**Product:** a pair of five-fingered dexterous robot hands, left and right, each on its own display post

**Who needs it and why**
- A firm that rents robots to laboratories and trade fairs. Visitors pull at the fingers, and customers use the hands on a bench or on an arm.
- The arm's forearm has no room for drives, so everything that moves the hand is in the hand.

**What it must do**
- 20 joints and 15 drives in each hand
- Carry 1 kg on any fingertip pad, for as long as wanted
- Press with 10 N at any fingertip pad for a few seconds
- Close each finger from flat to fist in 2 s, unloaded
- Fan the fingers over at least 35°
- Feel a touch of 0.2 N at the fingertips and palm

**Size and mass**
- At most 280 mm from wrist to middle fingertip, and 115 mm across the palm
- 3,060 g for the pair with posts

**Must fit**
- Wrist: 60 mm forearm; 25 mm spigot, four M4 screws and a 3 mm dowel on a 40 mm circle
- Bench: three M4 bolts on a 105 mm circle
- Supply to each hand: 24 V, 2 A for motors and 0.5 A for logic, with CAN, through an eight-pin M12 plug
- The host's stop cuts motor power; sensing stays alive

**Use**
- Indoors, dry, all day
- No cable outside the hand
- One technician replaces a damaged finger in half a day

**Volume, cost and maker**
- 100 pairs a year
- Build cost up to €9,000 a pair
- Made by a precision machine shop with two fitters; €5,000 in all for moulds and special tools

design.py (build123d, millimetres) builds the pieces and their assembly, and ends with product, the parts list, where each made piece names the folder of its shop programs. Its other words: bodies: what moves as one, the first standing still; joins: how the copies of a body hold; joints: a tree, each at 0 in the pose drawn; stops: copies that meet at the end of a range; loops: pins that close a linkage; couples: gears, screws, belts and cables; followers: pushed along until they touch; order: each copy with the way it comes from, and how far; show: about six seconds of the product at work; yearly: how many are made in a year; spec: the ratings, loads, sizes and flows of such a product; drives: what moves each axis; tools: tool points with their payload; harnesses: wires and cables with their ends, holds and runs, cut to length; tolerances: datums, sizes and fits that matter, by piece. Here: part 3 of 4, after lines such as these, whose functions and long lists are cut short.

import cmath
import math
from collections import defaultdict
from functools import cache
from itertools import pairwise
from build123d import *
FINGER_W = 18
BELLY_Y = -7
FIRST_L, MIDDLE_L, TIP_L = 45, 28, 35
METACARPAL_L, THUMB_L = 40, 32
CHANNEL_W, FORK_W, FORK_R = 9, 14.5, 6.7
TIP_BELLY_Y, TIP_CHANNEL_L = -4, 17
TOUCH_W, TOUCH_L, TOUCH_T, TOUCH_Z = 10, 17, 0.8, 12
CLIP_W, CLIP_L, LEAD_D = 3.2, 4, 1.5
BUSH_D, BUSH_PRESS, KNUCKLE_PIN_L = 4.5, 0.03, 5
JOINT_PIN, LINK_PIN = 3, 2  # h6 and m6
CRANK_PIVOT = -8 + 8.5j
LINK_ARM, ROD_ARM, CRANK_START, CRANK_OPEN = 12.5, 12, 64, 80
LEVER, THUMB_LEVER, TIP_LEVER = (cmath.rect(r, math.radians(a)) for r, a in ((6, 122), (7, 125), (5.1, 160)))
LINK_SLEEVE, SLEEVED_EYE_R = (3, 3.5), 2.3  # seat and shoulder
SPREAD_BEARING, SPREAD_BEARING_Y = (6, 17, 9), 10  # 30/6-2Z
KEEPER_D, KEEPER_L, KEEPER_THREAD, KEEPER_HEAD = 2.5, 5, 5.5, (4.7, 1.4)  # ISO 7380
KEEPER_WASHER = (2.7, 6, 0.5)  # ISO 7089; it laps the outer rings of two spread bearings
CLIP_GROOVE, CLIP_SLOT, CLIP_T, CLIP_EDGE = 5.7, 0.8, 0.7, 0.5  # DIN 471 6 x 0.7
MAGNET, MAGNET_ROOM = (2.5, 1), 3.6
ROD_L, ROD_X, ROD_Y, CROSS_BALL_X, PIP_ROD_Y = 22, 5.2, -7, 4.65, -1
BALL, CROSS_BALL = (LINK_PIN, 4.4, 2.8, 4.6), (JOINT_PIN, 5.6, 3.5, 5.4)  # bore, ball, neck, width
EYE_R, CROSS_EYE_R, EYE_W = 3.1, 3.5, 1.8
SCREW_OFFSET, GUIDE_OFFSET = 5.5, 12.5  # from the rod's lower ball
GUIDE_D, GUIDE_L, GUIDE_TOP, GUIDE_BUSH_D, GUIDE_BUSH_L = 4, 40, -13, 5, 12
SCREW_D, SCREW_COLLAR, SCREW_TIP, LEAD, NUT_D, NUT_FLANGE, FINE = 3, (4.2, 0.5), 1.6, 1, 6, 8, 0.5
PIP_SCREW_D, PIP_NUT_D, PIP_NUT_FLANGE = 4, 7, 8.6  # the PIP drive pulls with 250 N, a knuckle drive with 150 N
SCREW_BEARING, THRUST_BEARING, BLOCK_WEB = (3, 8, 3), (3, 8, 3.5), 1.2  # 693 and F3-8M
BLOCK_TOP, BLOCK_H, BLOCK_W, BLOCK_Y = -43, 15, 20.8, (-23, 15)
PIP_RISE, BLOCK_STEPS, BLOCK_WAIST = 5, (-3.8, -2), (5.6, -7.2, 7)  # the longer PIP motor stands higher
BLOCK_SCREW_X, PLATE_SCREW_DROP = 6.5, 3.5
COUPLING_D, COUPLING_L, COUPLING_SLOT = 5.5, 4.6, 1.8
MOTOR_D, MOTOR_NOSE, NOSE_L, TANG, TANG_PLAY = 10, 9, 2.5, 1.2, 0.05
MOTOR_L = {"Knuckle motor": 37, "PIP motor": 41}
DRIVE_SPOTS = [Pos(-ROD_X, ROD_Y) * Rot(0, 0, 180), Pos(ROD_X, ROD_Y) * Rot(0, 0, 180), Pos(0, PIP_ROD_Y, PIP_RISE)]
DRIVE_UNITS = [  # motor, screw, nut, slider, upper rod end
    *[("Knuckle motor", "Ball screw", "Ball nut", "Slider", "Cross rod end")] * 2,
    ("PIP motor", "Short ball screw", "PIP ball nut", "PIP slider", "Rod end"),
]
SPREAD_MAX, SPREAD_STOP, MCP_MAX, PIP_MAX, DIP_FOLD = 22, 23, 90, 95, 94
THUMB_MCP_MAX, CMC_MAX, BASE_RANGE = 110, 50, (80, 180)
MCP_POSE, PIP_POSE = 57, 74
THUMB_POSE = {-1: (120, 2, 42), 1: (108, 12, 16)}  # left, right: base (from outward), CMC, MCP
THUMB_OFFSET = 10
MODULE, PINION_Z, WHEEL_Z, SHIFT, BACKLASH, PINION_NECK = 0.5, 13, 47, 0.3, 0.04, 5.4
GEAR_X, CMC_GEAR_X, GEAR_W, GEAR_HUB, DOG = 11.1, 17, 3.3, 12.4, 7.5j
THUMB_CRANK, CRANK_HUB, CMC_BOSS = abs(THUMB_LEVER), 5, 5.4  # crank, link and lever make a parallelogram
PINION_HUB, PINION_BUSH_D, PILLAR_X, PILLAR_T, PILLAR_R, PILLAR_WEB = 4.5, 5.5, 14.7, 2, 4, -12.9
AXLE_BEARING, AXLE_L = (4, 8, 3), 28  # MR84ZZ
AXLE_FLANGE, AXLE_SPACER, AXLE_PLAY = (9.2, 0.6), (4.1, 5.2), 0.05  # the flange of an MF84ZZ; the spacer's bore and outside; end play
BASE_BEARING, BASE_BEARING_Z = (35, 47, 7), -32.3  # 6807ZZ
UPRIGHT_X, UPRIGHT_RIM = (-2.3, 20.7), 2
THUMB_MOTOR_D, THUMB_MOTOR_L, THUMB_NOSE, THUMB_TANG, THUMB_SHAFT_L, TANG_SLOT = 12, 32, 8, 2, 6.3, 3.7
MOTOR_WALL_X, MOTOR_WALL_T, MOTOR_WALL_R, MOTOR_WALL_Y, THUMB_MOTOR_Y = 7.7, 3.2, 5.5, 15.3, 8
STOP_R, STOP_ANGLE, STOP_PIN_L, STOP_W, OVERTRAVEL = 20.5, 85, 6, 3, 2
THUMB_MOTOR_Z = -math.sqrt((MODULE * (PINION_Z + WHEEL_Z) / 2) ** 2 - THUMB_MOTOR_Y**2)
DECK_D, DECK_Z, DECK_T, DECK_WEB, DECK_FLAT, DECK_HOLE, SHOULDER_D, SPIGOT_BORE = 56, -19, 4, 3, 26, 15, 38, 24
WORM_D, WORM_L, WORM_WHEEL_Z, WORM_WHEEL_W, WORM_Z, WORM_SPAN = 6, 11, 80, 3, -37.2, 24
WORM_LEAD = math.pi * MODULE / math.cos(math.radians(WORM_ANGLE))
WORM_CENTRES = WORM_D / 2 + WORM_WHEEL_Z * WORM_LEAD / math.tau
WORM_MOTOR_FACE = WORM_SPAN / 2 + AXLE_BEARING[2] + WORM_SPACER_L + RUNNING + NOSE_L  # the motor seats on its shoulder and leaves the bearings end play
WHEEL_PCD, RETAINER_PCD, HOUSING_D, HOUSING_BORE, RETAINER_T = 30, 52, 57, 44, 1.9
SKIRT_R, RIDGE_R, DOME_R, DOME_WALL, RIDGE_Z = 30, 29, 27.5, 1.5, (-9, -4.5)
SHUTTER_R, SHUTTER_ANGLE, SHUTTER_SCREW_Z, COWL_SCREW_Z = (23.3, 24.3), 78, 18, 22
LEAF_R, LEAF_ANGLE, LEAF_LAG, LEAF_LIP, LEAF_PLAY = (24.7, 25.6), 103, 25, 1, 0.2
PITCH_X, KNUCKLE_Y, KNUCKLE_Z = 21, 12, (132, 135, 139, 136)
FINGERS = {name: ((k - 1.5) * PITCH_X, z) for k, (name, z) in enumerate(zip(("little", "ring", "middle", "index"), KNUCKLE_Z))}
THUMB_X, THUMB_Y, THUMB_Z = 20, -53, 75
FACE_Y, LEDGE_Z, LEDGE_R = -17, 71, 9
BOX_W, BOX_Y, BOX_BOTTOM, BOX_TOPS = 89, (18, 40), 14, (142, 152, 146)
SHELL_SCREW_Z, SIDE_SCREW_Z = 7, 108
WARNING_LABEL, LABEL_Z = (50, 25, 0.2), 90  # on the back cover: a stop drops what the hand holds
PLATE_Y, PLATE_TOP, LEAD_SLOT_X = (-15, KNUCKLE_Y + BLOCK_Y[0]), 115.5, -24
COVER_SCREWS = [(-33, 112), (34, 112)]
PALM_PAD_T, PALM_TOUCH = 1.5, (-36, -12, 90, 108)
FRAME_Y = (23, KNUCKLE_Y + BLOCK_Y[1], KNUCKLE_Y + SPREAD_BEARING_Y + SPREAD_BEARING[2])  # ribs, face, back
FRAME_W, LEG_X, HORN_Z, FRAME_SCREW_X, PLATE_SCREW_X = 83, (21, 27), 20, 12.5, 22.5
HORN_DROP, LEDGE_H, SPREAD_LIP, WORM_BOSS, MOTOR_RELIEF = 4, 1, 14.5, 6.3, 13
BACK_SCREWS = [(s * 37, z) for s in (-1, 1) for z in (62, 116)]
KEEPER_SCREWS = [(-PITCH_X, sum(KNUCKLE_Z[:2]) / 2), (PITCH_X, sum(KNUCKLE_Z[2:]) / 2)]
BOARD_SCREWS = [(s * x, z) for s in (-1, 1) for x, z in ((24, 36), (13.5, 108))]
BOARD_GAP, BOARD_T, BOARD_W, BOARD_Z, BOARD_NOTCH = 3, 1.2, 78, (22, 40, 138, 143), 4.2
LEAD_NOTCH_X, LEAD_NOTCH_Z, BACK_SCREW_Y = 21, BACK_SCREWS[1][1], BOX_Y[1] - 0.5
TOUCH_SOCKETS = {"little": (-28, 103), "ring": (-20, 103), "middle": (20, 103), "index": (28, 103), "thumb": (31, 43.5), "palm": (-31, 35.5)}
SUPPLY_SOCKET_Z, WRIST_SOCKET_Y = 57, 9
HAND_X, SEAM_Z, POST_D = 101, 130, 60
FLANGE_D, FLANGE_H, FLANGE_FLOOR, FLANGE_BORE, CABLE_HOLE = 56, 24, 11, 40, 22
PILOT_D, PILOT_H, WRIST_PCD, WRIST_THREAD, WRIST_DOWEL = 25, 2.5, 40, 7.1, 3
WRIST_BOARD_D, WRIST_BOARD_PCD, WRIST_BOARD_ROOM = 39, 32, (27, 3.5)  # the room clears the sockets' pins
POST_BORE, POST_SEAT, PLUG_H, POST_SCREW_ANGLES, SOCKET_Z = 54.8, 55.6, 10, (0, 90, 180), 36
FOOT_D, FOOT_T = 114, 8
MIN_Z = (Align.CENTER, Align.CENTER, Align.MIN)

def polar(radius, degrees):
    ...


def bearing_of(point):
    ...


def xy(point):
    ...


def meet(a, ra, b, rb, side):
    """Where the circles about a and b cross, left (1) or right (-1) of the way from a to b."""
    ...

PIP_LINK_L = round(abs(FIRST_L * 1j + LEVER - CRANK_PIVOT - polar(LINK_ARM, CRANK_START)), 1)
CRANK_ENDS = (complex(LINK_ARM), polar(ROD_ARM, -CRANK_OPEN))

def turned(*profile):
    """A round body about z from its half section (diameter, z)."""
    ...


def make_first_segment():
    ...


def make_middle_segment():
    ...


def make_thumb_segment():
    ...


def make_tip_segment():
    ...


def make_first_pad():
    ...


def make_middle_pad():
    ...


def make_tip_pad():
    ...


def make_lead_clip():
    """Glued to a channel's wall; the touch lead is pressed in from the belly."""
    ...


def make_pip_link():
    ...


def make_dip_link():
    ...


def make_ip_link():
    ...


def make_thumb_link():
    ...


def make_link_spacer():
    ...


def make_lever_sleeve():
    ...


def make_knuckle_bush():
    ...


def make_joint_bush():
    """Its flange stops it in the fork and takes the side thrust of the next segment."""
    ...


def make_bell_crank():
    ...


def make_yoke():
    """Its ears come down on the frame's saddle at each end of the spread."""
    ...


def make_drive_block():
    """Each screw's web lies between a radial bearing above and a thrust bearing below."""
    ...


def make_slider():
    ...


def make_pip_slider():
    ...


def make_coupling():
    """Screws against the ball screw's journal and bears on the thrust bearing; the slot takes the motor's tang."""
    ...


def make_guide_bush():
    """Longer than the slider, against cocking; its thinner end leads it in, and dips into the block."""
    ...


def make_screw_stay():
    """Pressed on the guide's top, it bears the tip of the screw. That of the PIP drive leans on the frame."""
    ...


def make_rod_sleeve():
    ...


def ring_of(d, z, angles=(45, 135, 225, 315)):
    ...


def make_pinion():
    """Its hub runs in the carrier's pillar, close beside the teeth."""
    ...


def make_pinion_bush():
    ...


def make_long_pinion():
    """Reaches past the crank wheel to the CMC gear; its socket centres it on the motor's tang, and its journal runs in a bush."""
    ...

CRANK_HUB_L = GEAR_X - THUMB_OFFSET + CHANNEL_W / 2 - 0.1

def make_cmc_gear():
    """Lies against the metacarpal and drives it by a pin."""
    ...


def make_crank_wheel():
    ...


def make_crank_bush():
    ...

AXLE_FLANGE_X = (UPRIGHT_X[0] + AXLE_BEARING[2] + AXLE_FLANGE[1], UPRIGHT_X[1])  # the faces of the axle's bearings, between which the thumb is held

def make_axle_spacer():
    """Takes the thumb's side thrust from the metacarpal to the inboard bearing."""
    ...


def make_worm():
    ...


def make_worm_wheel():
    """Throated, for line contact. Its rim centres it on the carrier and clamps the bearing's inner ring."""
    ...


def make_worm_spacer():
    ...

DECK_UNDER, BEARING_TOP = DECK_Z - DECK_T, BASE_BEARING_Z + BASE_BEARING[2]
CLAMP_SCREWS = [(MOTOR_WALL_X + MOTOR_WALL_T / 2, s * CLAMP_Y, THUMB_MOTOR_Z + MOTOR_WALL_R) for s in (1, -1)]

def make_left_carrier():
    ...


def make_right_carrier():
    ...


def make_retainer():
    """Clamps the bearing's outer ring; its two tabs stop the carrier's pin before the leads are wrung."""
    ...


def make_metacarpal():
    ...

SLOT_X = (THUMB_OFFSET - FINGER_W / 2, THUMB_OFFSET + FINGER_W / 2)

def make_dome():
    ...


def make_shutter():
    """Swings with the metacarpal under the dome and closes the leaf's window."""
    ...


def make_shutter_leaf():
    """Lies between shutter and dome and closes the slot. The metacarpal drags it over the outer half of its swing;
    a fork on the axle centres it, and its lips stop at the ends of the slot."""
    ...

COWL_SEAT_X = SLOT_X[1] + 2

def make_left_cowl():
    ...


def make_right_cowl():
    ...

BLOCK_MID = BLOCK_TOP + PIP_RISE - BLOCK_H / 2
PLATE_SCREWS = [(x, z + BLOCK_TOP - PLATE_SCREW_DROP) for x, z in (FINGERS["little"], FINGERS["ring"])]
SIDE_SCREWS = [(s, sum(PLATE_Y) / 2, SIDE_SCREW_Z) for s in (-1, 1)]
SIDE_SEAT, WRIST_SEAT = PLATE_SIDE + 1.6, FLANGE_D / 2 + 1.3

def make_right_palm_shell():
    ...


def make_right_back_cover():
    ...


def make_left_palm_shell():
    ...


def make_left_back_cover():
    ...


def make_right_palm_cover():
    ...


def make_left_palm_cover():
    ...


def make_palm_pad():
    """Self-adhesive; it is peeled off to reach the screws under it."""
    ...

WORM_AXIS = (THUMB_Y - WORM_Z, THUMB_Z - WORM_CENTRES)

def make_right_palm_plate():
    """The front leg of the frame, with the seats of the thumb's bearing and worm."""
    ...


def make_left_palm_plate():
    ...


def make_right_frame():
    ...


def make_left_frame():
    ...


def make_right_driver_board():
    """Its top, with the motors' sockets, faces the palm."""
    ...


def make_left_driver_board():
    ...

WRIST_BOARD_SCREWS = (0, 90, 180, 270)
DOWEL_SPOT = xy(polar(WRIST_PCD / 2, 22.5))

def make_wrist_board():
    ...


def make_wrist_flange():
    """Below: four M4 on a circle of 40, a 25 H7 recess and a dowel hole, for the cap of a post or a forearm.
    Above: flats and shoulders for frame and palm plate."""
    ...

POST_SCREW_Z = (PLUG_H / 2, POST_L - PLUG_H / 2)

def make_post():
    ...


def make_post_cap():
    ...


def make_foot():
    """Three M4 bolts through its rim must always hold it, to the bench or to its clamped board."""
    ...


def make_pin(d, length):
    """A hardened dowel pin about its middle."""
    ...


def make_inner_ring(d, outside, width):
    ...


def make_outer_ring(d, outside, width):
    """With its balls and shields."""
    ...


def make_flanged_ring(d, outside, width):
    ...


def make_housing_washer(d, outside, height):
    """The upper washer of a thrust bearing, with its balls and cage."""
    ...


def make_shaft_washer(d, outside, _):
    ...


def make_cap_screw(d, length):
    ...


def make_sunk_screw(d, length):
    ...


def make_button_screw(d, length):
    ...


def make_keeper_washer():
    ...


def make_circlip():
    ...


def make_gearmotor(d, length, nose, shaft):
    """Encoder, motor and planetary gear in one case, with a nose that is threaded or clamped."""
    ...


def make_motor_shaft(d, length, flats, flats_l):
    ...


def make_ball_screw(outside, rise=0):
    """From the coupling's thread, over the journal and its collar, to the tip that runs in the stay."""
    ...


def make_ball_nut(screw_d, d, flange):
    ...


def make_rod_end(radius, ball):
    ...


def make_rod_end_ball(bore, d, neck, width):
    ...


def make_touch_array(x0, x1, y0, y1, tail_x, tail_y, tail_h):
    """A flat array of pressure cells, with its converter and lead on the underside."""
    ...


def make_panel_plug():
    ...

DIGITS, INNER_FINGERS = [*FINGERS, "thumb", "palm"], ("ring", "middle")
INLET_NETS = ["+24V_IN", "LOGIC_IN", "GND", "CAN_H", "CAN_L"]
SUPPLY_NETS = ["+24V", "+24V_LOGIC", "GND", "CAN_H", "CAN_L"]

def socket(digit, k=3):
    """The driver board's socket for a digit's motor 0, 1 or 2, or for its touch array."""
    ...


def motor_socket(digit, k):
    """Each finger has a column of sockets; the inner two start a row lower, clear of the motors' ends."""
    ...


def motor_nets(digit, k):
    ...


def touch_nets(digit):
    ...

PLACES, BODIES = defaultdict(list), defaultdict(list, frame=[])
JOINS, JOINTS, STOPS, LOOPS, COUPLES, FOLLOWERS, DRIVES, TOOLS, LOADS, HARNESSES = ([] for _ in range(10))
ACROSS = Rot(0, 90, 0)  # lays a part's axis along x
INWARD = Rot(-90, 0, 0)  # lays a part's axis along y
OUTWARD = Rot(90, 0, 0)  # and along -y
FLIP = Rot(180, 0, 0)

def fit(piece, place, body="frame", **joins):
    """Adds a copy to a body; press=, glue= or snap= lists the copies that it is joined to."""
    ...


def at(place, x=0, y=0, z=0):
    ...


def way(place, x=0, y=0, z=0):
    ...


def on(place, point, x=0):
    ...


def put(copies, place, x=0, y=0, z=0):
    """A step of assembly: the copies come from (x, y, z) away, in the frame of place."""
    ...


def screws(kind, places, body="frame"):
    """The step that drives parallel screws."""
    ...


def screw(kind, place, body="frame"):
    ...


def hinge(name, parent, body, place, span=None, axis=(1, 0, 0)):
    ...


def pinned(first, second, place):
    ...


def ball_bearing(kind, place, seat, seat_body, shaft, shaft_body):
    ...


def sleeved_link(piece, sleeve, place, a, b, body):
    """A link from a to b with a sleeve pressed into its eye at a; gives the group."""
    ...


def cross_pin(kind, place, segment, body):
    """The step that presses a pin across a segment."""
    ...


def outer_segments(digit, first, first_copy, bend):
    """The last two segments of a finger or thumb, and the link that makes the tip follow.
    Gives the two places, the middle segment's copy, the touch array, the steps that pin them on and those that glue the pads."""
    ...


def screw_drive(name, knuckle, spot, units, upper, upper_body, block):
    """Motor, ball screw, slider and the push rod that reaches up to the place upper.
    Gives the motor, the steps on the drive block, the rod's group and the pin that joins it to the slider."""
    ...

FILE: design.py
def finger(hand, side, name, wrist, frame):
    """A finger with its three drives, as one module; gives the steps that build it and put it on the frame."""
    digit, knuckle = f"{hand} {name}", wrist * Pos(side * FINGERS[name][0], KNUCKLE_Y, FINGERS[name][1])
    first = knuckle * Rot(MCP_POSE, 0, 0)
    lever = FIRST_L * 1j + LEVER * polar(1, PIP_POSE)
    elbow = meet(CRANK_PIVOT, LINK_ARM, lever, PIP_LINK_L, -1)
    crank = on(first, CRANK_PIVOT) * Rot(bearing_of(elbow - CRANK_PIVOT), 0, 0)
    crank_ends = [on(crank, end) for end in CRANK_ENDS]
    yoke_body, first_body, crank_body, link_body = (f"{digit} {part}" for part in ("yoke", "first", "crank", "link"))
    hinge(f"{digit} spread", "frame", yoke_body, knuckle * Pos(0, SPREAD_BEARING_Y + SPREAD_BEARING[2] / 2, 0), (-SPREAD_MAX, SPREAD_MAX), (0, 1, 0))
    hinge(f"{digit} MCP", yoke_body, first_body, knuckle, (-MCP_POSE, MCP_MAX - MCP_POSE))

    yoke, segment, bell = fit("Yoke", knuckle, yoke_body), fit("First segment", first, first_body), fit("Bell crank", crank, crank_body)
    middle, tip, middle_copy, touch, outer_steps = outer_segments(digit, first, segment, PIP_POSE)
    hinge(crank_body, first_body, crank_body, crank)
    hinge(link_body, crank_body, link_body, crank_ends[0])
    pinned(link_body, f"{digit} middle", on(first, lever))
    stubs = [fit("Knuckle pin", knuckle * Pos(s * (FINGER_W - KNUCKLE_PIN_L) / 2, 0, 0) * ACROSS, yoke_body, press=[yoke]) for s in (-1, 1)]
    bushes = [put(fit("Knuckle bush", first * Pos(s * FINGER_W / 2, 0, 0) * Rot(0, -s * 90, 0), first_body, press=[segment]), first, x=s * 5) for s in (-1, 1)]
    crank_pins = [fit("Crank pin", end * ACROSS, crank_body, press=[bell]) for end in crank_ends]

    block = fit("Drive block", knuckle * Pos(0, 0, BLOCK_TOP))
    uppers = [(on(first, CRANK_PIVOT, s * CROSS_BALL_X), first_body) for s in (-1, 1)] + [(crank_ends[1], crank_body)]
    drives = [screw_drive(f"{digit} {letter}", knuckle, spot, units, *upper, block) for letter, spot, units, upper in zip("ABC", DRIVE_SPOTS, DRIVE_UNITS, uppers)]
    motors, drive_steps, rods, slider_pins = zip(*drives)
    clips = wire_finger(hand, side, name, wrist, knuckle, motors, touch, first, segment, middle, middle_copy, tip)
    STOPS.extend({"joint": f"{digit} spread", "at": s * SPREAD_STOP, "between": [yoke, frame]} for s in (-1, 1))
    # Screw and greased guide pass 80 %: a knuckle motor pulls with 150 N, on levers of 4.3 or more (spread) and 7.6 to 11.9 (MCP).
    # The spread is rated for the 80 N (120 N for seconds) with which one rod may push, the MCP for the 300 N allowed on a finger's rods
    DRIVES.append({"joint": f"{digit} spread", "by": motors[0], "with": f"{digit} MCP", "rated": 0.69, "peak": 1.05, "speed": 149})
    DRIVES.append({"joint": f"{digit} MCP", "by": motors[1], "with": f"{digit} spread", "rated": 2.28, "peak": 2.28, "speed": 64})
    # The PIP motor pulls with 250 N on a lever of 2.2 (in the hook grip, for which the rating stands) to 6.6.
    # 10 N on the tip asks 235 N at most, whatever the posture
    DRIVES.append({"joint": f"{digit} PIP", "by": motors[2], "with": f"{digit} MCP", "rated": 0.55, "peak": 0.77, "speed": 60})

    seat = knuckle * Pos(0, SPREAD_BEARING_Y, 0) * INWARD
    link = sleeved_link("PIP link", "Lever sleeve", first, lever, elbow, link_body)
    crank_steps = [{"put": [bell]}, link, put("@" + link_body, first, z=10), rods[2], put("@" + rods[2]["group"], knuckle, z=-10), put(crank_pins, first, x=10)]
    module = [
        {"put": [block]},
        *drive_steps[2], *drive_steps[0], *drive_steps[1],
        rods[0], put("@" + rods[0]["group"], knuckle, z=20), put(slider_pins[0], knuckle, x=-20),
        rods[1], put("@" + rods[1]["group"], knuckle, z=20), put(slider_pins[1], knuckle, x=20),
        {"group": crank_body, "steps": crank_steps}, put("@" + crank_body, knuckle, z=20), put(slider_pins[2], knuckle, x=20),
        {"group": first_body, "steps": [{"put": [segment]}, *bushes, clips[0]]}, put("@" + first_body, first, y=25),
        cross_pin("Joint pin", on(first, CRANK_PIVOT), segment, first_body),
        put(yoke, knuckle, y=20),
        put(stubs[0], first, x=-8), put(stubs[1], first, x=8),
        {"group": f"{digit} middle", "steps": [{"put": [middle_copy]}, clips[1]]},
        *outer_steps,
        put(fit("First pad", first * Pos(0, BELLY_Y, 0) * OUTWARD, first_body, glue=[segment]), first, y=-5),
    ]
    return [
        put(ball_bearing("Spread bearing", seat, frame, "frame", yoke, yoke_body), knuckle, y=15),
        {"group": digit, "steps": module},
        put("@" + digit, knuckle, y=-30),
        screws("Sunk screw M3x8", [knuckle * Pos(s * BLOCK_SCREW_X, FRAME_Y[2] - KNUCKLE_Y, BLOCK_MID) * INWARD for s in (-1, 1)]),
        put(fit("Circlip", seat * Pos(0, 0, SPREAD_BEARING[2] + 0.05), yoke_body), knuckle, y=8),
        put(fit("Spread magnet", seat * Pos(0, 0, SPREAD_BEARING[2] + CLIP_SLOT + CLIP_EDGE - MAGNET[1]), yoke_body, glue=[yoke]), knuckle, y=8),
    ]


# ---------------------------------------------------------------- wiring
# Rails: the host's 24 V for the motors (2 A, cut by its emergency stop) and its 24 V for the logic (0.5 A) come with the CAN bus
#   through the post's M12 plug to the wrist board's two fuses, and go on to the driver board, whose converter gives 3.3 V, 2 A.
#   The leads of each digit, and that of the palm, take their 3.3 V through a resettable fuse of 0.2 A.
# Motors: each of the 15 has a 12 V winding on a DRV8231A bridge, chopped to half the rail at most and limited to 0.39 A (knuckle),
#   0.35 A (PIP), 0.24 A (thumb) or 0.29 A (its base), and a lead of six wires, which also takes its encoder to the digit's controller.
#   The controllers read each current: they keep the rail under 1.8 A, a finger's three rods under 300 N together, its opening push
#   under 90 N, the push of one knuckle rod under 80 N (120 N for seconds), and a warm motor at its rated current. They zero the encoders on the stops, with the hand open.
#   There are no brakes and no fans.
# Sensors: each touch array has a lead of four wires to a controller's I2C bus; the spread sensors sit on the driver board.

MOTOR_COLOURS = ["red", "black", "orange", "brown", "yellow", "blue"]
TOUCH_COLOURS = ["orange", "brown", "white", "green"]
SUPPLY_WIRES = [("AWG24 PTFE red", 1.8), ("AWG24 PTFE orange", 0.1), ("AWG24 PTFE black", 1.9), ("AWG26 PTFE white", 0.05), ("AWG26 PTFE blue", 0.05)]
LANE_X, PLUG_BACK_Y = (CHANNEL_W - CLIP_W) / 2, 23  # a touch lead runs beside the links; where a lead lines up with its socket
BOARD_BACK = FRAME_Y[2] + BOARD_GAP + BOARD_T
FREE = {  # free lengths of the runs; a finger's motors from the outer one to the one behind
    "little": [55, 42, 36], "ring": [43, 38, 28], "middle": [38, 41, 31], "index": [50, 45, 33],
    "finger touch": [30, 36, 90, 85], "thumb touch": [34, 34, 60], "thumb": [34, 61, 49, 49, 52], "palm": [75, 102, 51, 190],
}


def own_lead(copy, place, out, row):
    return {"on": copy, "by": "lead", "at": at(place), "out": way(place, *out), "row": way(place, *row), "pitch": 0.7}


def on_driver_board(hand, ref, after=None):
    """A lead that is plugged at a later step gets its housing once it is threaded."""
    return {"board": f"{hand.title()} driver board-1", "ref": ref, "keyed": "numbered sleeve"} | ({"after": after, "fitted_in_place": True} if after else {})


def lead_wires(nets, start, end):
    colours, amps = (MOTOR_COLOURS, [0.35, 0.35] + [0.02] * 4) if len(nets) == 6 else (TOUCH_COLOURS, [0.02] * 4)
    return [[net, f"{start}.{k}", f"{end}.{k}", f"AWG32 flex {colour}", load] for k, (net, colour, load) in enumerate(zip(nets, colours, amps), 1)]


def before_socket(wrist, side, digit, k=3):
    x, z = motor_socket(digit, k) if k < 3 else TOUCH_SOCKETS[digit]
    return at(wrist, side * x, PLUG_BACK_Y, z)


def single_lead(name, after, unit, plug, nets, via, holds=None):
    run = {"via": ["unit", *via, "plug"], "cover": "twisted"}
    HARNESSES.append({"name": name, "after": after, "ends": {"unit": unit, "plug": plug}, "holds": holds or {}, "runs": [run], "wires": lead_wires(nets, "unit", "plug")})


def through_outer_segments(digit, touch, first, first_copy, clip, middle, middle_copy, tip, x, lengths):
    """A touch lead from the tip to the first segment: at each joint between the pin and the lever, and clipped in each segment.
    Gives its end, its holds, its way and the steps that glue the clips."""
    unit = own_lead(touch, tip * Pos(0, TIP_BELLY_Y + 1.5, TOUCH_Z), (0, 0, -1), (1, 0, 0))
    holds, steps = {}, []
    for name, place, segment in (("first", on(first, clip, x), first_copy), ("middle", middle * Pos(x, 0, 14), middle_copy)):
        holds[name] = {"by": fit("Lead clip", place, f"{digit} {name}", glue=[segment]), "at": at(place), "along": way(place, z=-1)}
        steps.append(put(holds[name]["by"], place, y=-14))
    return unit, holds, [lengths[0], at(on(tip, TIP_LEVER / 2, 0.9 * x)), "middle", lengths[1], at(on(middle, LEVER / 2, x)), "first"], steps


def wire_finger(hand, side, name, wrist, knuckle, motors, touch, first, segment, middle, middle_copy, tip):
    board, outward = f"@{hand} board", side * FINGERS[name][0] > 0
    for k, (motor, spot, units) in enumerate(zip(motors, DRIVE_SPOTS, DRIVE_UNITS)):
        end = knuckle * spot * Pos(0, SCREW_OFFSET, BLOCK_TOP - BLOCK_H - MOTOR_L[units[0]])
        x, y, z = at(end)
        goal = before_socket(wrist, side, name, k)
        bow = [(x + 3 * goal[0]) / 4, (y + goal[1] - 5) / 2, min(z - 7, goal[2])]
        single_lead(f"{hand} {name} motor {k + 1}", board, own_lead(motor[0], end, (0, 0, -1), (1, 0, 0)), on_driver_board(hand, socket(name, k)), motor_nets(name, k), [FREE[name][1 - k if outward and k < 2 else k], bow, goal])
    x, inner, lengths = side * TOUCH_SOCKETS[name][0], name in INNER_FINGERS, FREE["finger touch"]
    s = math.copysign(1, x - side * FINGERS[name][0])
    unit, holds, via, steps = through_outer_segments(f"{hand} {name}", touch, first, segment, 3 + 26j, middle, middle_copy, tip, s * LANE_X, lengths)
    via += [lengths[2 + inner], at(first, s * 5.6, 4.5, 14), at(first, s * 5.6, 5.5, 4), at(knuckle, s * 3.7, 6.1, 0), at(knuckle, s * 8.5, 3, -11), at(knuckle, s * 8.5, 6, -22)]
    via += [at(wrist, x - (not inner) * math.copysign(3, x), FRAME_Y[2], LEAD_NOTCH_Z - 1), at(wrist, x, BOARD_BACK + 1.5, LEAD_NOTCH_Z - 3)]
    single_lead(f"{hand} {name} touch", touch, unit, on_driver_board(hand, socket(name), board), touch_nets(name), via, holds)
    return steps


def wire_thumb(hand, side, wrist, base, plate, motors, touch, first, metacarpal, middle, middle_copy, tip):
    """Three leads are tied between the motors, twist side by side along the base axis and are clipped behind the worm."""
    out, after, front = -side, f"@{hand} thumb MCP drive", f"@{hand} front"
    unit, clips, via, steps = through_outer_segments(f"{hand} thumb", touch, first, metacarpal, 2 + 26j, middle, middle_copy, tip, -out * LANE_X, FREE["thumb touch"])
    clips["middle"]["after"] = unit["after"] = touch
    via += [FREE["thumb touch"][2], at(first, -out * LANE_X, -6, 15), at(first, -out * 8, -11, 11), at(base, -out * 8, -5, 5), at(base, -out * 6, 0, -4)]
    leads = [("touch", 3, unit, touch_nets("thumb"), clips, via, motors[0], 4.5, 0)]
    for k, (motor, s) in enumerate(zip(motors, (1, -1)), 1):
        tail = base * Pos(out * (MOTOR_WALL_X - THUMB_MOTOR_L + 2), s * THUMB_MOTOR_Y, THUMB_MOTOR_Z + THUMB_MOTOR_D / 2)
        leads.append((f"motor {k}", k, own_lead(motor, tail, (0, 0, 1), (0, 1, 0)), motor_nets("thumb", k), {}, [FREE["thumb"][0], at(base, -out * 14, s * 4, 2)], motor, 6.2, s))
    for lane, (name, k, unit, nets, clips, via, motor, x, y) in enumerate(leads, -1):
        clip = wrist * Pos(side * (THUMB_X + lane * (CLIP_W + 0.2)), WORM_AXIS[0] + WORM_BOSS + CLIP_L / 2, WORM_AXIS[1] - 3) * Rot(0, 0, 180)
        holds = clips | {
            "carrier": {"tie": motor, "at": at(base, -out * x, y, THUMB_MOTOR_Z), "along": way(base, z=-1)},
            "plate": {"by": fit("Lead clip", clip, glue=[plate]), "after": motors[2], "at": at(clip), "along": way(clip, z=-1)},
        }
        steps.append(put(holds["plate"]["by"], clip, y=-10))
        via += ["carrier", FREE["thumb"][1], *[at(base, out * (5.6 - x), y, z) for z in (BEARING_TOP, WORM_Z)], at(clip, 0, 0.5, 14), "plate"]
        goal = before_socket(wrist, side, "thumb", k)
        via += [FREE["thumb"][1 + k], at(clip, 0, -5, -17), goal]
        single_lead(f"{hand} thumb {name}", after, unit, on_driver_board(hand, socket("thumb", k), front), nets, via, holds)
    return steps

def wire_palm(hand, side, wrist, base_motor, touch, wrist_board, plug, plug_place):
    front = f"@{hand} front"
    tail = wrist * Pos(side * (THUMB_X - WORM_MOTOR_FACE - THUMB_MOTOR_L), *WORM_AXIS)
    via = [FREE["palm"][0], at(tail, -side * 5, 0, -6), at(wrist, -side * 29, -13, 32), at(wrist, -side * 17, 8, 27), before_socket(wrist, side, "thumb", 0)]
    single_lead(f"{hand} thumb base", front, own_lead(base_motor, tail, (-side, 0, 0), (0, 1, 0)), on_driver_board(hand, socket("thumb", 0)), motor_nets("thumb", 0), via)
    tail = wrist * Pos(side * LEAD_SLOT_X, sum(PLATE_Y) / 2, PALM_TOUCH[2] + 1.5)
    via = [FREE["palm"][1], at(tail, z=-12), *[at(wrist, -side * x, y, z) for x, y, z in ((25, -8, 68), (31, -7.6, 42), (31.5, 0, 32), (35, 13, 33))], before_socket(wrist, side, "palm")]
    single_lead(f"{hand} palm touch", touch, own_lead(touch, tail, (0, 0, -1), (1, 0, 0)), on_driver_board(hand, socket("palm"), front), touch_nets("palm"), via)
    HARNESSES.append({
        "name": f"{hand} supply",
        "after": f"{hand.title()} driver board-1",
        "ends": {"wrist": {"board": wrist_board, "ref": "J2", "after": f"@{hand} board"}, "hand": on_driver_board(hand, "J1")},
        "runs": [{"via": ["wrist", FREE["palm"][2], at(wrist, 0, 7.5, 45), at(wrist, 0, 15, SUPPLY_SOCKET_Z), "hand"], "cover": "twisted"}],
        "wires": [[net, f"wrist.{k}", f"hand.{k}", *wire] for k, (net, wire) in enumerate(zip(SUPPLY_NETS, SUPPLY_WIRES), 1)],
    })
    HARNESSES.append({  # the M12 plug has eight pins, so that no five-pin CANopen cord mates with it; the screen ends on its shell
        "name": f"{hand} post",
        "after": plug,
        "ends": {"plug": own_lead(plug, plug_place * Pos(0, 0, -9), (0, 0, -1), (1, 0, 0)) | {"pitch": 1.4}, "wrist": {"board": wrist_board, "ref": "J1", "fitted_in_place": True}},
        "runs": [{"via": ["plug", FREE["palm"][3], *[at(wrist, *xy(polar(17, 300 + 100 * k)), -82 + 12 * k) for k in range(5)], at(wrist, z=-16), "wrist"], "cover": "twisted"}],
        "wires": [[net, f"plug.{k}", f"wrist.{k}", *wire] for k, (net, wire) in enumerate(zip(INLET_NETS, SUPPLY_WIRES), 1)],
    })


def toward(place, other):
    """The angle about place's z at which other lies."""
    spot = (place.inverse() * other).position
    return math.degrees(math.atan2(spot.Y, spot.X))


def meshed(pinion, wheel):
    """The turn that lays a pinion's teeth into its wheel's gaps."""
    return Rot(0, 0, toward(pinion, wheel) + (WHEEL_Z * toward(wheel, pinion) - 180) / PINION_Z)


def bending_drive(name, joint, piece, face, carrier_body, wheel, wheel_place):
    """A motor on the carrier; gives its two parts and its pinion."""
    shaft = face * meshed(face, wheel_place)
    motor = [fit("Thumb motor", face, carrier_body), fit("Thumb motor shaft", shaft, name)]
    pinion = fit(piece, shaft * Pos(0, 0, GEAR_X - MOTOR_WALL_X), name, glue=motor[1:] if piece == "Pinion" else [])
    driven = next(entry for entry in JOINTS if entry["name"] == joint)
    JOINTS.append({"name": name, "type": "hinge", "on": carrier_body, "moves": name, "at": at(face), "axis": driven["axis"]})
    COUPLES.append({"follows": name, "drive": joint, "ratio": -WHEEL_Z / PINION_Z, "between": [pinion, wheel]})
    return motor, pinion


def base_drive(digit, side, centre, wheel, wheel_place, plate):
    """The worm and its motor in the heel of the palm; gives the motor and the steps."""
    body = f"{digit} worm"
    axis = centre * Pos(0, -WORM_CENTRES, WORM_Z) * Rot(0, -side * 90, 0)
    nearest = round(toward(wheel_place, axis) * WORM_WHEEL_Z / 360) * 360 / WORM_WHEEL_Z
    tooth = (axis.inverse() * wheel_place * Pos(xy(polar(WORM_CENTRES - WORM_D / 2, nearest)))).position.Z
    turn = axis * Rot(0, 0, toward(axis, wheel_place) - 360 * tooth / WORM_LEAD)
    mount = Pos(0, 0, WORM_MOTOR_FACE) * FLIP
    worm = fit("Worm", turn, body)
    motor = [fit("Base motor", axis * mount), fit("Base motor shaft", turn * mount, body)]
    hinge(body, "frame", body, axis, axis=(0, 0, -side))
    COUPLES.append({"follows": body, "drive": f"{digit} base", "ratio": -WORM_WHEEL_Z, "between": [worm, wheel]})
    far, near = (ball_bearing("Axle bearing", axis * Pos(0, 0, z), plate, "frame", worm, body) for z in (-WORM_SPAN / 2 - AXLE_BEARING[2], WORM_SPAN / 2))
    spacer = fit("Worm spacer", axis * Pos(0, 0, WORM_SPAN / 2 + AXLE_BEARING[2]))
    screwed_in = put(worm, axis, z=40) | {"lead": WORM_LEAD, "at": at(axis)}
    return motor, [put(far, axis, z=40), screwed_in, put(near, axis, z=15), put(spacer, axis, z=15), put(motor, axis, z=15)]


def thumb(hand, side, wrist, plate):
    """The thumb with its carrier and three drives; gives the base motor, the shell's way over the thumb, and the steps that build it all on the palm plate."""
    digit, out = f"{hand} thumb", -side  # out: the way along the CMC axis to which the thumb is offset
    swivel, lean, bend = THUMB_POSE[side]
    centre = wrist * Pos(side * THUMB_X, THUMB_Y, THUMB_Z) * OUTWARD
    base = centre * Rot(0, 0, side * (swivel + 90))
    root = base * Pos(out * THUMB_OFFSET, 0, 0)
    first = root * Rot(lean, 0, 0)
    throw = THUMB_LEVER * polar(1, bend)
    lever = METACARPAL_L * 1j + throw
    carrier_body, first_body, crank_body, link_body, leaf_body = (f"{digit} {part}" for part in ("carrier", "first", "crank", "link", "leaf"))
    hinge(f"{digit} base", "frame", carrier_body, base * Pos(0, 0, BASE_BEARING_Z + BASE_BEARING[2] / 2), sorted(side * (a - swivel) for a in BASE_RANGE), (0, 0, 1))
    hinge(f"{digit} CMC", carrier_body, first_body, root, (-CMC_MAX - lean, CMC_MAX - lean))

    carrier, metacarpal = fit(f"{hand.title()} carrier", base, carrier_body), fit("Metacarpal", first, first_body)
    middle, tip, middle_copy, touch, outer_steps = outer_segments(digit, first, metacarpal, bend)
    hinge(crank_body, carrier_body, crank_body, root)
    hinge(link_body, crank_body, link_body, on(first, throw))
    pinned(link_body, f"{digit} middle", on(first, lever))

    def gear_place(x, mark):
        """On the axle, with the first tooth toward mark."""
        return first * Plane((out * (x - THUMB_OFFSET), 0, 0), x_dir=(0, *xy(mark)), z_dir=(out, 0, 0)).location

    gear_at, crank_at, wheel_at = gear_place(CMC_GEAR_X, DOG), gear_place(GEAR_X, throw), base * Pos(0, 0, WORM_Z)
    gear, crank, wheel = fit("CMC gear", gear_at, first_body), fit("Crank wheel", crank_at, crank_body), fit("Worm wheel", wheel_at, carrier_body)
    outboard = Rot(0, out * 90, 0)
    axle = fit("Thumb axle", base * Pos(out * (UPRIGHT_X[0] + AXLE_L / 2), 0, 0) * ACROSS, first_body, press=[metacarpal, gear])
    cmc_face, mcp_face = (base * Pos(out * MOTOR_WALL_X, s * THUMB_MOTOR_Y, THUMB_MOTOR_Z) * outboard for s in (1, -1))
    cmc_motor, cmc_pinion = bending_drive(f"{digit} CMC pinion", f"{digit} CMC", "Long pinion", cmc_face, carrier_body, gear, gear_at)
    mcp_motor, mcp_pinion = bending_drive(f"{digit} MCP pinion", crank_body, "Pinion", mcp_face, carrier_body, crank, crank_at)
    base_motor, worm_steps = base_drive(digit, side, centre, wheel, wheel_at, plate)
    clips = wire_thumb(hand, side, wrist, base, plate, [cmc_motor[0], mcp_motor[0], base_motor[0]], touch, first, metacarpal, middle, middle_copy, tip)
    # 36 mN m through a greased, self-locking worm of 80:1 at 35 %; 0.25 N m through greased spur gears of 47:13
    DRIVES.append({"joint": f"{digit} base", "by": base_motor, "rated": 1.0, "peak": 1.35, "speed": 36})
    DRIVES.append({"joint": f"{digit} CMC", "by": cmc_motor, "rated": 0.87, "peak": 1.4, "speed": 62})
    DRIVES.append({"joint": f"{digit} MCP", "by": mcp_motor, "with": f"{digit} CMC", "rated": 0.78, "peak": 1.25, "speed": 62})

    dome_screws = [base * Pos(s * SKIRT_R, 0, DECK_Z - DECK_T / 2) * Rot(0, s * 90, 0) for s in (-1, 1)]
    facing = Rot(0, 0, 90 - 90 * out)
    swung = base * Rot(lean, 0, 0)
    dome, leaf = fit("Dome", base * facing, carrier_body), fit("Shutter leaf", base * facing, leaf_body)
    leaf_span = [s * (CMC_MAX + 1 - LEAF_LAG) for s in (-1, 1)]
    hinge(leaf_body, carrier_body, leaf_body, base * Pos(out * sum(LEAF_R) / 2, 0, 0), leaf_span)
    FOLLOWERS.append({"joint": leaf_body, "between": [leaf, metacarpal], "pushed": True})
    STOPS.extend({"joint": leaf_body, "at": end, "between": [leaf, dome]} for end in leaf_span)
    crank_steps = [
        {"put": [crank]},
        put(fit("Crank bush", crank_at * Pos(0, 0, -CRANK_HUB_L), crank_body, press=[crank]), first, x=-out * 12),
        put(fit("Slider pin", on(first, throw, out * 0.4) * ACROSS, crank_body, glue=[crank]), first, x=-out * 12),
        sleeved_link("Thumb link", "Lever sleeve", first, lever, throw, link_body),
        put("@" + link_body, first, x=-out * 12),
    ]
    limb_steps = [
        {"put": [metacarpal]},
        clips[0],
        {"group": crank_body, "steps": crank_steps},
        put("@" + crank_body, first, y=-30),
        put(gear, first, x=out * 15),
        put(fit("Gear pin", on(first, DOG, out * (CMC_GEAR_X + GEAR_W - THUMB_OFFSET - 3)) * ACROSS, first_body, press=[metacarpal], glue=[gear]), first, x=out * 15),
    ]
    bushes = [("Joint bush", cmc_face, UPRIGHT_X[1] + AXLE_BEARING[2]), ("Pinion bush", mcp_face, PILLAR_X + PILLAR_T)]
    clamps = [screw("Cap screw M1.6x10", base * Pos(out * x, y, z), carrier_body) for x, y, z in CLAMP_SCREWS]
    flanges = [base * Pos(out * x, 0, 0) * Rot(0, s * out * 90, 0) for x, s in zip(AXLE_FLANGE_X, (-1, 1))]
    between = [[[travel * v for v in move] for travel, move in ((5, way(place, z=-1)), (15, way(base, z=1)))] for place in flanges]
    carrier_steps = [
        {"put": [carrier]},
        put(fit("Stop pin", base * Rot(0, 0, 90 + side * (90 - STOP_ANGLE)) * Pos(STOP_R, 0, DECK_Z - STOP_PIN_L / 2), carrier_body, press=[carrier]), base, z=20),
        *[{"put": ball_bearing("Flanged bearing", place, carrier, carrier_body, axle, first_body), "path": path} for place, path in zip(flanges, between)],
        *[put(fit(piece, face * Pos(0, 0, x - MOTOR_WALL_X) * FLIP, carrier_body, press=[carrier]), base, x=out * 15) for piece, face, x in bushes],
        put(cmc_pinion, cmc_face, z=-55),
        put(cmc_motor, cmc_face, z=-45),
        clamps[0],
        {"group": first_body, "steps": limb_steps},
        put("@" + first_body, base, y=-2 * THUMB_MOTOR_Y, z=-2 * THUMB_MOTOR_Z),
        put(fit("Axle spacer", flanges[0] * FLIP * Pos(0, 0, AXLE_PLAY), first_body), base, y=-20),
        put(axle, base, x=out * 35),
        {"group": f"{digit} MCP drive", "steps": [{"put": mcp_motor}, put(mcp_pinion, mcp_face, z=10)]},
        put(f"@{digit} MCP drive", mcp_face, z=-45),
        clamps[1],
        put(fit("Shutter", swung * facing, first_body), first, x=-out * 30),
        screw("Sunk screw M2x6", swung * Pos(out * (SLOT_X[0] - 3.5), 0, SHUTTER_SCREW_Z) * Rot(0, -out * 90, 0), first_body),
        put(leaf, first, z=55) | {"turn": {"at": at(base), "axis": way(base, x=1), "angle": lean}},
        put(dome, base, z=75),
        *[screw("Sunk screw M2x8", place, carrier_body) for place in dome_screws],
        put(fit(f"{hand.title()} cowl", swung, first_body), first, z=40),
        screw("Cap screw M2x6", swung * Pos(out * COWL_SEAT_X, 0, COWL_SCREW_Z) * Rot(0, out * 90, 0), first_body),
        {"group": f"{digit} middle", "steps": [{"put": [middle_copy]}, clips[1]]},
        *outer_steps,
    ]
    seat = centre * Pos(0, 0, BASE_BEARING_Z)
    rise = round(tip.position.Z - centre.position.Z) + 6
    over_thumb = [[0, DECK_UNDER - METACARPAL_L, 0], [0, -21, rise], [out * 3, -12, 6], [out * 5, -19, 4], [0, -60, 0]]
    return base_motor[0], over_thumb, [
        worm_steps[0],
        put(ball_bearing("Base bearing", seat, plate, "frame", carrier, carrier_body), centre, z=15),
        put(fit("Retainer", centre * Pos(0, 0, BEARING_TOP) * Rot(0, 0, 225 + side * 45)), centre, z=10),
        screws("Sunk screw M2x6", [centre * Pos(spot) for spot in ring_of(RETAINER_PCD, BEARING_TOP + RETAINER_T)]),
        {"group": carrier_body, "steps": carrier_steps},
        put("@" + carrier_body, centre, z=20),
        put(wheel, centre, z=-15),
        screws("Sunk screw M2x6", [base * Pos(spot) * FLIP for spot in ring_of(WHEEL_PCD, WORM_Z - WORM_WHEEL_W / 2)], carrier_body),
        *clips[2:],
        *worm_steps[1:],
    ]


def hand_on_post(hand, side):
    """Gives the steps that build one hand and stand it on its post."""
    floor = Pos(side * HAND_X, 0, 0)
    wrist, own = floor * Pos(0, 0, SEAM_Z), hand.title()

    def spots(points, y, facing):
        return [wrist * Pos(side * x, y, z) * facing for x, z in points]

    frame, plate, cover = (fit(f"{own} {piece}", wrist) for piece in ("frame", "palm plate", "palm cover"))
    fingers = [step for name in FINGERS for step in finger(hand, side, name, wrist, frame)]
    keepers = [
        put([fit("Washer M2.5", place) for place in spots(KEEPER_SCREWS, FRAME_Y[2], INWARD)], wrist, y=10),
        screws("Button screw M2.5x5", spots(KEEPER_SCREWS, FRAME_Y[2] + KEEPER_WASHER[2], INWARD)),
    ]
    pad = wrist * Pos(0, FACE_Y - PALM_PAD_T / 2, 0) * Rot(0, 0, 90 - 90 * side) * OUTWARD * Pos(0, 0, -PALM_PAD_T / 2)
    touch = fit("Palm touch array", spots([(LEAD_SLOT_X, PALM_TOUCH[2])], FACE_Y + TOUCH_T, OUTWARD)[0], glue=[cover])
    base_motor, over_thumb, thumb_steps = thumb(hand, side, wrist, plate)
    plug_place = floor * Pos(0, POST_D / 2, FOOT_T + SOCKET_Z) * INWARD
    wrist_board, plug = fit("Wrist board", wrist * Pos(0, 0, FLANGE_FLOOR)), fit("Panel plug", plug_place)
    wire_palm(hand, side, wrist, base_motor, touch, wrist_board, plug, plug_place)
    front = [
        {"put": [plate]},
        put(cover, wrist, y=-15),
        screws("Sunk screw M2x5", spots(COVER_SCREWS, FACE_Y, OUTWARD)),  # they end inside the plate, behind which the sliders pass
        put(touch, wrist, y=-10),
        *thumb_steps,
    ]
    whole = [
        {"put": [fit("Wrist flange", wrist)]},
        put(wrist_board, wrist, z=30),
        screws("Cap screw M2x6", [wrist * Pos(spot) for spot in ring_of(WRIST_BOARD_PCD, FLANGE_FLOOR + BOARD_T, WRIST_BOARD_SCREWS)]),
        {"group": f"{hand} back", "steps": [{"put": [frame]}, *fingers, *keepers]},
        put(f"@{hand} back", wrist, z=30),
        screws("Sunk screw M3x16", spots([(s * FRAME_SCREW_X, HORN_Z) for s in (-1, 1)], FRAME_Y[2], INWARD)),
        put([fit("Board spacer", place) for place in spots(BOARD_SCREWS, FRAME_Y[2], INWARD)], wrist, y=10),
        {"group": f"{hand} board", "steps": [{"put": [fit(f"{own} driver board", wrist * Pos(0, BOARD_BACK, 0) * OUTWARD)]}]},
        put(f"@{hand} board", wrist, y=20),
        screws("Cap screw M2x8", spots(BOARD_SCREWS, BOARD_BACK, INWARD)),
        {"group": f"{hand} front", "steps": front},
        {"put": [f"@{hand} front"], "path": [[0, -10, 0], [side * 110, 0, 0]]},
        screws("Sunk screw M3x10", spots([(s * PLATE_SCREW_X, HORN_Z) for s in (-1, 1)], PLATE_Y[0], OUTWARD)),
        screws("Sunk screw M2.5x8", spots(PLATE_SCREWS, PLATE_Y[0], OUTWARD)),
        {"put": [fit("Palm pad", pad, glue=[cover])], "path": [[0, -1, 0], [0, 0, 5], [-side * 90, 0, 0]]},
        {"put": [fit(f"{own} palm shell", wrist)], "path": over_thumb},
        put(back := fit(f"{own} back cover", wrist), wrist, y=45),
        screws("Sunk screw M2.5x12", spots(BACK_SCREWS, BACK_SCREW_Y, INWARD)),
        put(fit("Warning label", wrist * Pos(0, BOX_Y[1], LABEL_Z) * INWARD, glue=[back]), wrist, y=10),
        *[screw("Cap screw M2x6", wrist * Pos(side * s * SIDE_SEAT, y, z) * Rot(0, side * s * 90, 0)) for s, y, z in SIDE_SCREWS],
        *[screw("Cap screw M2x6", wrist * Pos(0, s * WRIST_SEAT, SHELL_SCREW_Z) * Rot(-s * 90, 0, 0)) for s in (-1, 1)],
        put(cap := fit("Post cap", wrist), wrist, z=-15),
        put(fit("Wrist dowel", wrist * Pos(*DOWEL_SPOT, -1), press=[cap]), wrist, z=-20),
        screws("Cap screw M4x16", [wrist * Pos(spot) * FLIP for spot in ring_of(WRIST_PCD, -PLUG_H)]),
    ]
    low, high = ([screw("Sunk screw M3x8", floor * Rot(0, 0, a) * Pos(POST_D / 2, 0, FOOT_T + z) * ACROSS) for a in POST_SCREW_ANGLES] for z in POST_SCREW_Z)
    return [
        put(fit("Foot", floor), floor, z=20),
        put(fit("Post", floor * Pos(0, 0, FOOT_T)), floor, z=20),
        *low,
        put(plug, floor, y=20),
        {"group": f"{hand} hand", "steps": whole},
        put(f"@{hand} hand", floor, z=25),
        *high,
    ]


ORDER = hand_on_post("left", -1) + hand_on_post("right", 1)


if __name__ == "__main__":

    def copies(name, piece):
        return [place * piece for place in PLACES[name]]

    assembly = Compound(children=[
        *copies("First segment", make_first_segment()),  # First segment
        *copies("Middle segment", make_middle_segment()),  # Middle segment
        *copies("Thumb segment", make_thumb_segment()),  # Thumb segment
        *copies("Tip segment", make_tip_segment()),  # Tip segment
        *copies("Metacarpal", make_metacarpal()),  # Metacarpal
        *copies("First pad", make_first_pad()),  # First pad
        *copies("Middle pad", make_middle_pad()),  # Middle pad
        *copies("Tip pad", make_tip_pad()),  # Tip pad
        *copies("Palm pad", make_palm_pad()),  # Palm pad
        *copies("PIP link", make_pip_link()),  # PIP link
        *copies("DIP link", make_dip_link()),  # DIP link
        *copies("IP link", make_ip_link()),  # IP link
        *copies("Thumb link", make_thumb_link()),  # Thumb link
        *copies("Retainer", make_retainer()),  # Retainer
        *copies("Link spacer", make_link_spacer()),  # Link spacer
        *copies("Lever sleeve", make_lever_sleeve()),  # Lever sleeve
        *copies("Worm spacer", make_worm_spacer()),  # Worm spacer
        *copies("Axle spacer", make_axle_spacer()),  # Axle spacer
        *copies("Bell crank", make_bell_crank()),  # Bell crank
        *copies("Knuckle bush", make_knuckle_bush()),  # Knuckle bush
        *copies("Joint bush", make_joint_bush()),  # Joint bush
        *copies("Guide bush", make_guide_bush()),  # Guide bush
        *copies("Pinion bush", make_pinion_bush()),  # Pinion bush
        *copies("Crank bush", make_crank_bush()),  # Crank bush
        *copies("Screw stay", make_screw_stay()),  # Screw stay
        *copies("Slider", make_slider()),  # Slider
        *copies("PIP slider", make_pip_slider()),  # PIP slider
        *copies("Crank wheel", make_crank_wheel()),  # Crank wheel
        *copies("Worm wheel", make_worm_wheel()),  # Worm wheel
        *copies("Yoke", make_yoke()),  # Yoke
        *copies("Coupling", make_coupling()),  # Coupling
        *copies("Rod sleeve", make_rod_sleeve()),  # Rod sleeve
        *copies("Pinion", make_pinion()),  # Pinion
        *copies("Long pinion", make_long_pinion()),  # Long pinion
        *copies("CMC gear", make_cmc_gear()),  # CMC gear
        *copies("Worm", make_worm()),  # Worm
        *copies("Drive block", make_drive_block()),  # Drive block
        *copies("Wrist flange", make_wrist_flange()),  # Wrist flange
        *copies("Left carrier", make_left_carrier()),  # Left carrier
        *copies("Right carrier", make_right_carrier()),  # Right carrier
        *copies("Left frame", make_left_frame()),  # Left frame
        *copies("Right frame", make_right_frame()),  # Right frame
        *copies("Left palm plate", make_left_palm_plate()),  # Left palm plate
        *copies("Right palm plate", make_right_palm_plate()),  # Right palm plate
        *copies("Left palm shell", make_left_palm_shell()),  # Left palm shell
        *copies("Right palm shell", make_right_palm_shell()),  # Right palm shell
        *copies("Left back cover", make_left_back_cover()),  # Left back cover
        *copies("Right back cover", make_right_back_cover()),  # Right back cover
        *copies("Left palm cover", make_left_palm_cover()),  # Left palm cover
        *copies("Right palm cover", make_right_palm_cover()),  # Right palm cover
        *copies("Left cowl", make_left_cowl()),  # Left cowl
        *copies("Right cowl", make_right_cowl()),  # Right cowl
        *copies("Left driver board", make_left_driver_board()),  # Left driver board
        *copies("Right driver board", make_right_driver_board()),  # Right driver board
        *copies("Dome", make_dome()),  # Dome
        *copies("Lead clip", make_lead_clip()),  # Lead clip
        *copies("Shutter", make_shutter()),  # Shutter
        *copies("Shutter leaf", make_shutter_leaf()),  # Shutter leaf
        *copies("Wrist board", make_wrist_board()),  # Wrist board
        *copies("Post", make_post()),  # Post
        *copies("Post cap", make_post_cap()),  # Post cap
        *copies("Foot", make_foot()),  # Foot
        *copies("Joint pin", make_pin(JOINT_PIN, FINGER_W)),  # Joint pin
        *copies("Knuckle pin", make_pin(JOINT_PIN, KNUCKLE_PIN_L)),  # Knuckle pin
        *copies("Stop pin", make_pin(LINK_PIN, STOP_PIN_L)),  # Stop pin
        *copies("Lever pin", make_pin(LINK_PIN, FINGER_W)),  # Lever pin
        *copies("Anchor pin", make_pin(LINK_PIN, 14)),  # Anchor pin
        *copies("Crank pin", make_pin(LINK_PIN, 7)),  # Crank pin
        *copies("Gear pin", make_pin(LINK_PIN, 5)),  # Gear pin
        *copies("Slider pin", make_pin(LINK_PIN, 8)),  # Slider pin
        *copies("Guide", make_pin(GUIDE_D, GUIDE_L)),  # Guide
        *copies("Thumb axle", make_pin(AXLE_BEARING[0], AXLE_L)),  # Thumb axle
        *copies("Wrist dowel", make_pin(WRIST_DOWEL, 10)),  # Wrist dowel
        *copies("Thrust bearing shaft washer", make_shaft_washer(*THRUST_BEARING)),  # Thrust bearing shaft washer
        *copies("Thrust bearing housing washer", make_housing_washer(*THRUST_BEARING)),  # Thrust bearing housing washer
        *copies("Screw bearing inner ring", make_inner_ring(*SCREW_BEARING)),  # Screw bearing inner ring
        *copies("Screw bearing outer ring", make_outer_ring(*SCREW_BEARING)),  # Screw bearing outer ring
        *copies("Spread bearing inner ring", make_inner_ring(*SPREAD_BEARING)),  # Spread bearing inner ring
        *copies("Spread bearing outer ring", make_outer_ring(*SPREAD_BEARING)),  # Spread bearing outer ring
        *copies("Axle bearing inner ring", make_inner_ring(*AXLE_BEARING)),  # Axle bearing inner ring
        *copies("Axle bearing outer ring", make_outer_ring(*AXLE_BEARING)),  # Axle bearing outer ring
        *copies("Flanged bearing inner ring", make_inner_ring(*AXLE_BEARING)),  # Flanged bearing inner ring
        *copies("Flanged bearing outer ring", make_flanged_ring(*AXLE_BEARING)),  # Flanged bearing outer ring
        *copies("Base bearing inner ring", make_inner_ring(*BASE_BEARING)),  # Base bearing inner ring
        *copies("Base bearing outer ring", make_outer_ring(*BASE_BEARING)),  # Base bearing outer ring
        *copies("Sunk screw M2x5", make_sunk_screw(2, 5)),  # Sunk screw M2x5
        *copies("Sunk screw M2x6", make_sunk_screw(2, 6)),  # Sunk screw M2x6
        *copies("Sunk screw M2x8", make_sunk_screw(2, 8)),  # Sunk screw M2x8
        *copies("Sunk screw M2.5x8", make_sunk_screw(2.5, 8)),  # Sunk screw M2.5x8
        *copies("Sunk screw M2.5x12", make_sunk_screw(2.5, 12)),  # Sunk screw M2.5x12
        *copies("Sunk screw M3x8", make_sunk_screw(3, 8)),  # Sunk screw M3x8
        *copies("Sunk screw M3x10", make_sunk_screw(3, 10)),  # Sunk screw M3x10
        *copies("Sunk screw M3x16", make_sunk_screw(3, 16)),  # Sunk screw M3x16
        *copies("Button screw M2.5x5", make_button_screw(KEEPER_D, KEEPER_L)),  # Button screw M2.5x5
        *copies("Washer M2.5", make_keeper_washer()),  # Washer M2.5
        *copies("Cap screw M1.6x10", make_cap_screw(1.6, 10)),  # Cap screw M1.6x10
        *copies("Cap screw M2x6", make_cap_screw(2, 6)),  # Cap screw M2x6
        *copies("Cap screw M2x8", make_cap_screw(2, 8)),  # Cap screw M2x8
        *copies("Cap screw M4x16", make_cap_screw(4, 16)),  # Cap screw M4x16
        *copies("Circlip", make_circlip()),  # Circlip
        *copies("Knuckle motor", make_gearmotor(MOTOR_D, MOTOR_L["Knuckle motor"], MOTOR_NOSE, 3)),  # Knuckle motor
        *copies("Knuckle motor shaft", make_motor_shaft(3, 4.4, TANG, COUPLING_SLOT)),  # Knuckle motor shaft
        *copies("PIP motor", make_gearmotor(MOTOR_D, MOTOR_L["PIP motor"], MOTOR_NOSE, 3)),  # PIP motor
        *copies("PIP motor shaft", make_motor_shaft(3, 4.4, TANG, COUPLING_SLOT)),  # PIP motor shaft
        *copies("Thumb motor", make_gearmotor(THUMB_MOTOR_D, THUMB_MOTOR_L, THUMB_NOSE, 3)),  # Thumb motor
        *copies("Thumb motor shaft", make_motor_shaft(3, THUMB_SHAFT_L, THUMB_TANG, 3.7)),  # Thumb motor shaft
        *copies("Base motor", make_gearmotor(THUMB_MOTOR_D, THUMB_MOTOR_L, MOTOR_NOSE, 3)),  # Base motor
        *copies("Base motor shaft", make_motor_shaft(3, THUMB_SHAFT_L, THUMB_TANG, 3.7)),  # Base motor shaft
        *copies("Ball screw", make_ball_screw(SCREW_D)),  # Ball screw
        *copies("Short ball screw", make_ball_screw(PIP_SCREW_D, PIP_RISE)),  # Short ball screw
        *copies("Ball nut", make_ball_nut(SCREW_D, NUT_D, NUT_FLANGE)),  # Ball nut
        *copies("PIP ball nut", make_ball_nut(PIP_SCREW_D, PIP_NUT_D, PIP_NUT_FLANGE)),  # PIP ball nut
        *copies("Rod end", make_rod_end(EYE_R, BALL[1])),  # Rod end
        *copies("Rod end ball", make_rod_end_ball(*BALL)),  # Rod end ball
        *copies("Cross rod end", make_rod_end(CROSS_EYE_R, CROSS_BALL[1])),  # Cross rod end
        *copies("Cross rod end ball", make_rod_end_ball(*CROSS_BALL)),  # Cross rod end ball
        *copies("Spread magnet", Cylinder(MAGNET[0] / 2, MAGNET[1], align=MIN_Z)),  # Spread magnet
        *copies("Board spacer", turned((2.2, 0), (4, 0), (4, BOARD_GAP), (2.2, BOARD_GAP))),  # Board spacer
        *copies("Tip touch array", make_touch_array(-TOUCH_W / 2, TOUCH_W / 2, TOUCH_Z, TOUCH_Z + TOUCH_L, 0, TOUCH_Z, 2.6)),  # Tip touch array
        *copies("Palm touch array", make_touch_array(-12, 12, 0, 18, 0, 1.5, 4.4)),  # Palm touch array
        *copies("Panel plug", make_panel_plug()),  # Panel plug
        *copies("Warning label", Box(*WARNING_LABEL, align=MIN_Z)),  # Warning label
    ])


# ---------------------------------------------------------------- the product

BLACK_7075 = "aluminium 7075-T6", "black anodised"
BRIGHT_7075 = "aluminium 7075-T6", "aluminium"
BLACK_6061 = "aluminium 6061-T6", "black anodised"
STAINLESS, STAINLESS_SHEET = ("stainless steel 303", "stainless steel"), ("stainless spring steel 301", "stainless steel")
BRASS, BRONZE, GEAR_STEEL = ("brass C360", "brass"), ("phosphor bronze", "bronze"), ("case-hardening steel 16MnCr5", "steel")
TEMPERED_STEEL = "alloy steel 42CrMo4", "blackened steel"  # bought at 32 HRC
RUBBER, BOARD = ("rubber NBR", "black rubber"), ("FR4", "green plastic")
PAINTED_PA12, DYED_PA12 = ("PA12", "#1d1d22 paint"), ("PA12", "#0e0e10 plastic")

# Each rotor runs free at 12,000 rpm, for which the joints' speeds stand, and gives 1.6 W or less through its gear.
# Motors, ball nuts, rod ends and touch arrays are ordered to these sizes and ratings, which are estimates from like units
KNUCKLE_MOTOR = "coreless planetary gear motor 10 mm, 12 V, 0.25 A, 15:1, 500 rpm, 0.03 N m, with encoder and lead"
PIP_MOTOR = "coreless planetary gear motor 10 mm, 12 V, 0.25 A, 30:1, 250 rpm, 0.05 N m, with encoder and lead"
THUMB_MOTOR = "coreless planetary gear motor 12 mm, 12 V, 0.15 A, 320:1, 30 rpm, 0.25 N m, with encoder and lead"
BASE_MOTOR = "coreless planetary gear motor 12 mm, 12 V, 0.21 A, 25:1, 360 rpm, 0.036 N m, with encoder and lead"
KNUCKLE_SCREW = "miniature ball screw and nut 3 x 1, four circuits, static rating 400 N, dynamic 280 N"
PIP_SCREW = "miniature ball screw and nut 4 x 1, four circuits, static rating 550 N, dynamic 370 N"


def made(stuff, *names):
    return {name: {"folder": name.lower().replace(" ", "_"), "material": stuff[0], "finish": stuff[1]} for name in names}


def bought(name, material="steel", finish="steel", **more):
    return {"bought": name, "material": material, "finish": finish, **more}


def male(d, pitch, start, end):
    return [{"male": True, "d": d, "pitch": pitch, "from": [0, 0, start], "to": [0, 0, end]}]


def dowel(d, length):
    grade = "m6" if d == LINK_PIN else "h6"
    return bought(f"dowel pin {d} {grade} x {length}, hardened and ground", "hardened steel, 60 HRC", "ground steel")


def bearing(name, sizes, **more):
    return bought("{}, {} x {} x {}".format(name, *sizes), "bearing steel", **more)

def posture(seconds, spread, mcp, pip, thumb_angles):
    """Both hands go to these angles, counted from the straight finger; each list runs from the little finger to the index."""
    move = {}
    for hand, side in (("left", -1), ("right", 1)):
        for name, fan, first, second in zip(FINGERS, spread, mcp, pip):
            move |= {f"{hand} {name} spread": side * fan, f"{hand} {name} MCP": first - MCP_POSE, f"{hand} {name} PIP": second - PIP_POSE}
        for joint, sense, angle, drawn in zip(("base", "CMC", "MCP"), (side, 1, 1), thumb_angles or THUMB_POSE[side], THUMB_POSE[side]):
            move[f"{hand} thumb {joint}"] = sense * (angle - drawn)
    return {"move": move, "seconds": seconds}


TOGETHER = [0] * 4
BUSH_SEATS = {"Joint bush": BUSH_D, "Guide bush": GUIDE_BUSH_D, "Pinion bush": PINION_BUSH_D, "Crank bush": CRANK_HUB, "Link spacer": LINK_SLEEVE[0], "Lever sleeve": LINK_SLEEVE[0]}  # H7
product = {
    "name": "Dexterous robot hands, left and right, on display posts",
    "yearly": 100,
    "pieces": {
        **made(BLACK_7075, "First segment", "Middle segment", "Thumb segment", "Tip segment", "Metacarpal", "Left carrier", "Right carrier", "Left frame", "Right frame"),
        **made(RUBBER, "First pad", "Middle pad", "Tip pad", "Palm pad", "Lead clip"),
        **made(STAINLESS_SHEET, "PIP link", "DIP link", "IP link", "Thumb link"),
        **made(BRIGHT_7075, "Retainer", "Drive block", "Slider", "Wrist flange", "Left palm plate", "Right palm plate"),
        **made(BRASS, "Worm spacer"),
        **made(BRONZE, "Bell crank", "Worm wheel", "Screw stay", "Link spacer", "Lever sleeve", "Knuckle bush", "Joint bush", "Guide bush", "Pinion bush", "Crank bush"),
        **made(TEMPERED_STEEL, "Yoke"),
        **made(GEAR_STEEL, "Pinion", "Long pinion", "CMC gear", "Crank wheel", "Worm"),
        **made(STAINLESS, "Coupling", "Rod sleeve"),
        **made(PAINTED_PA12, "Left palm shell", "Right palm shell", "Left back cover", "Right back cover", "Left palm cover", "Right palm cover"),
        **made(DYED_PA12, "Left cowl", "Right cowl", "Dome", "Shutter", "Shutter leaf"),
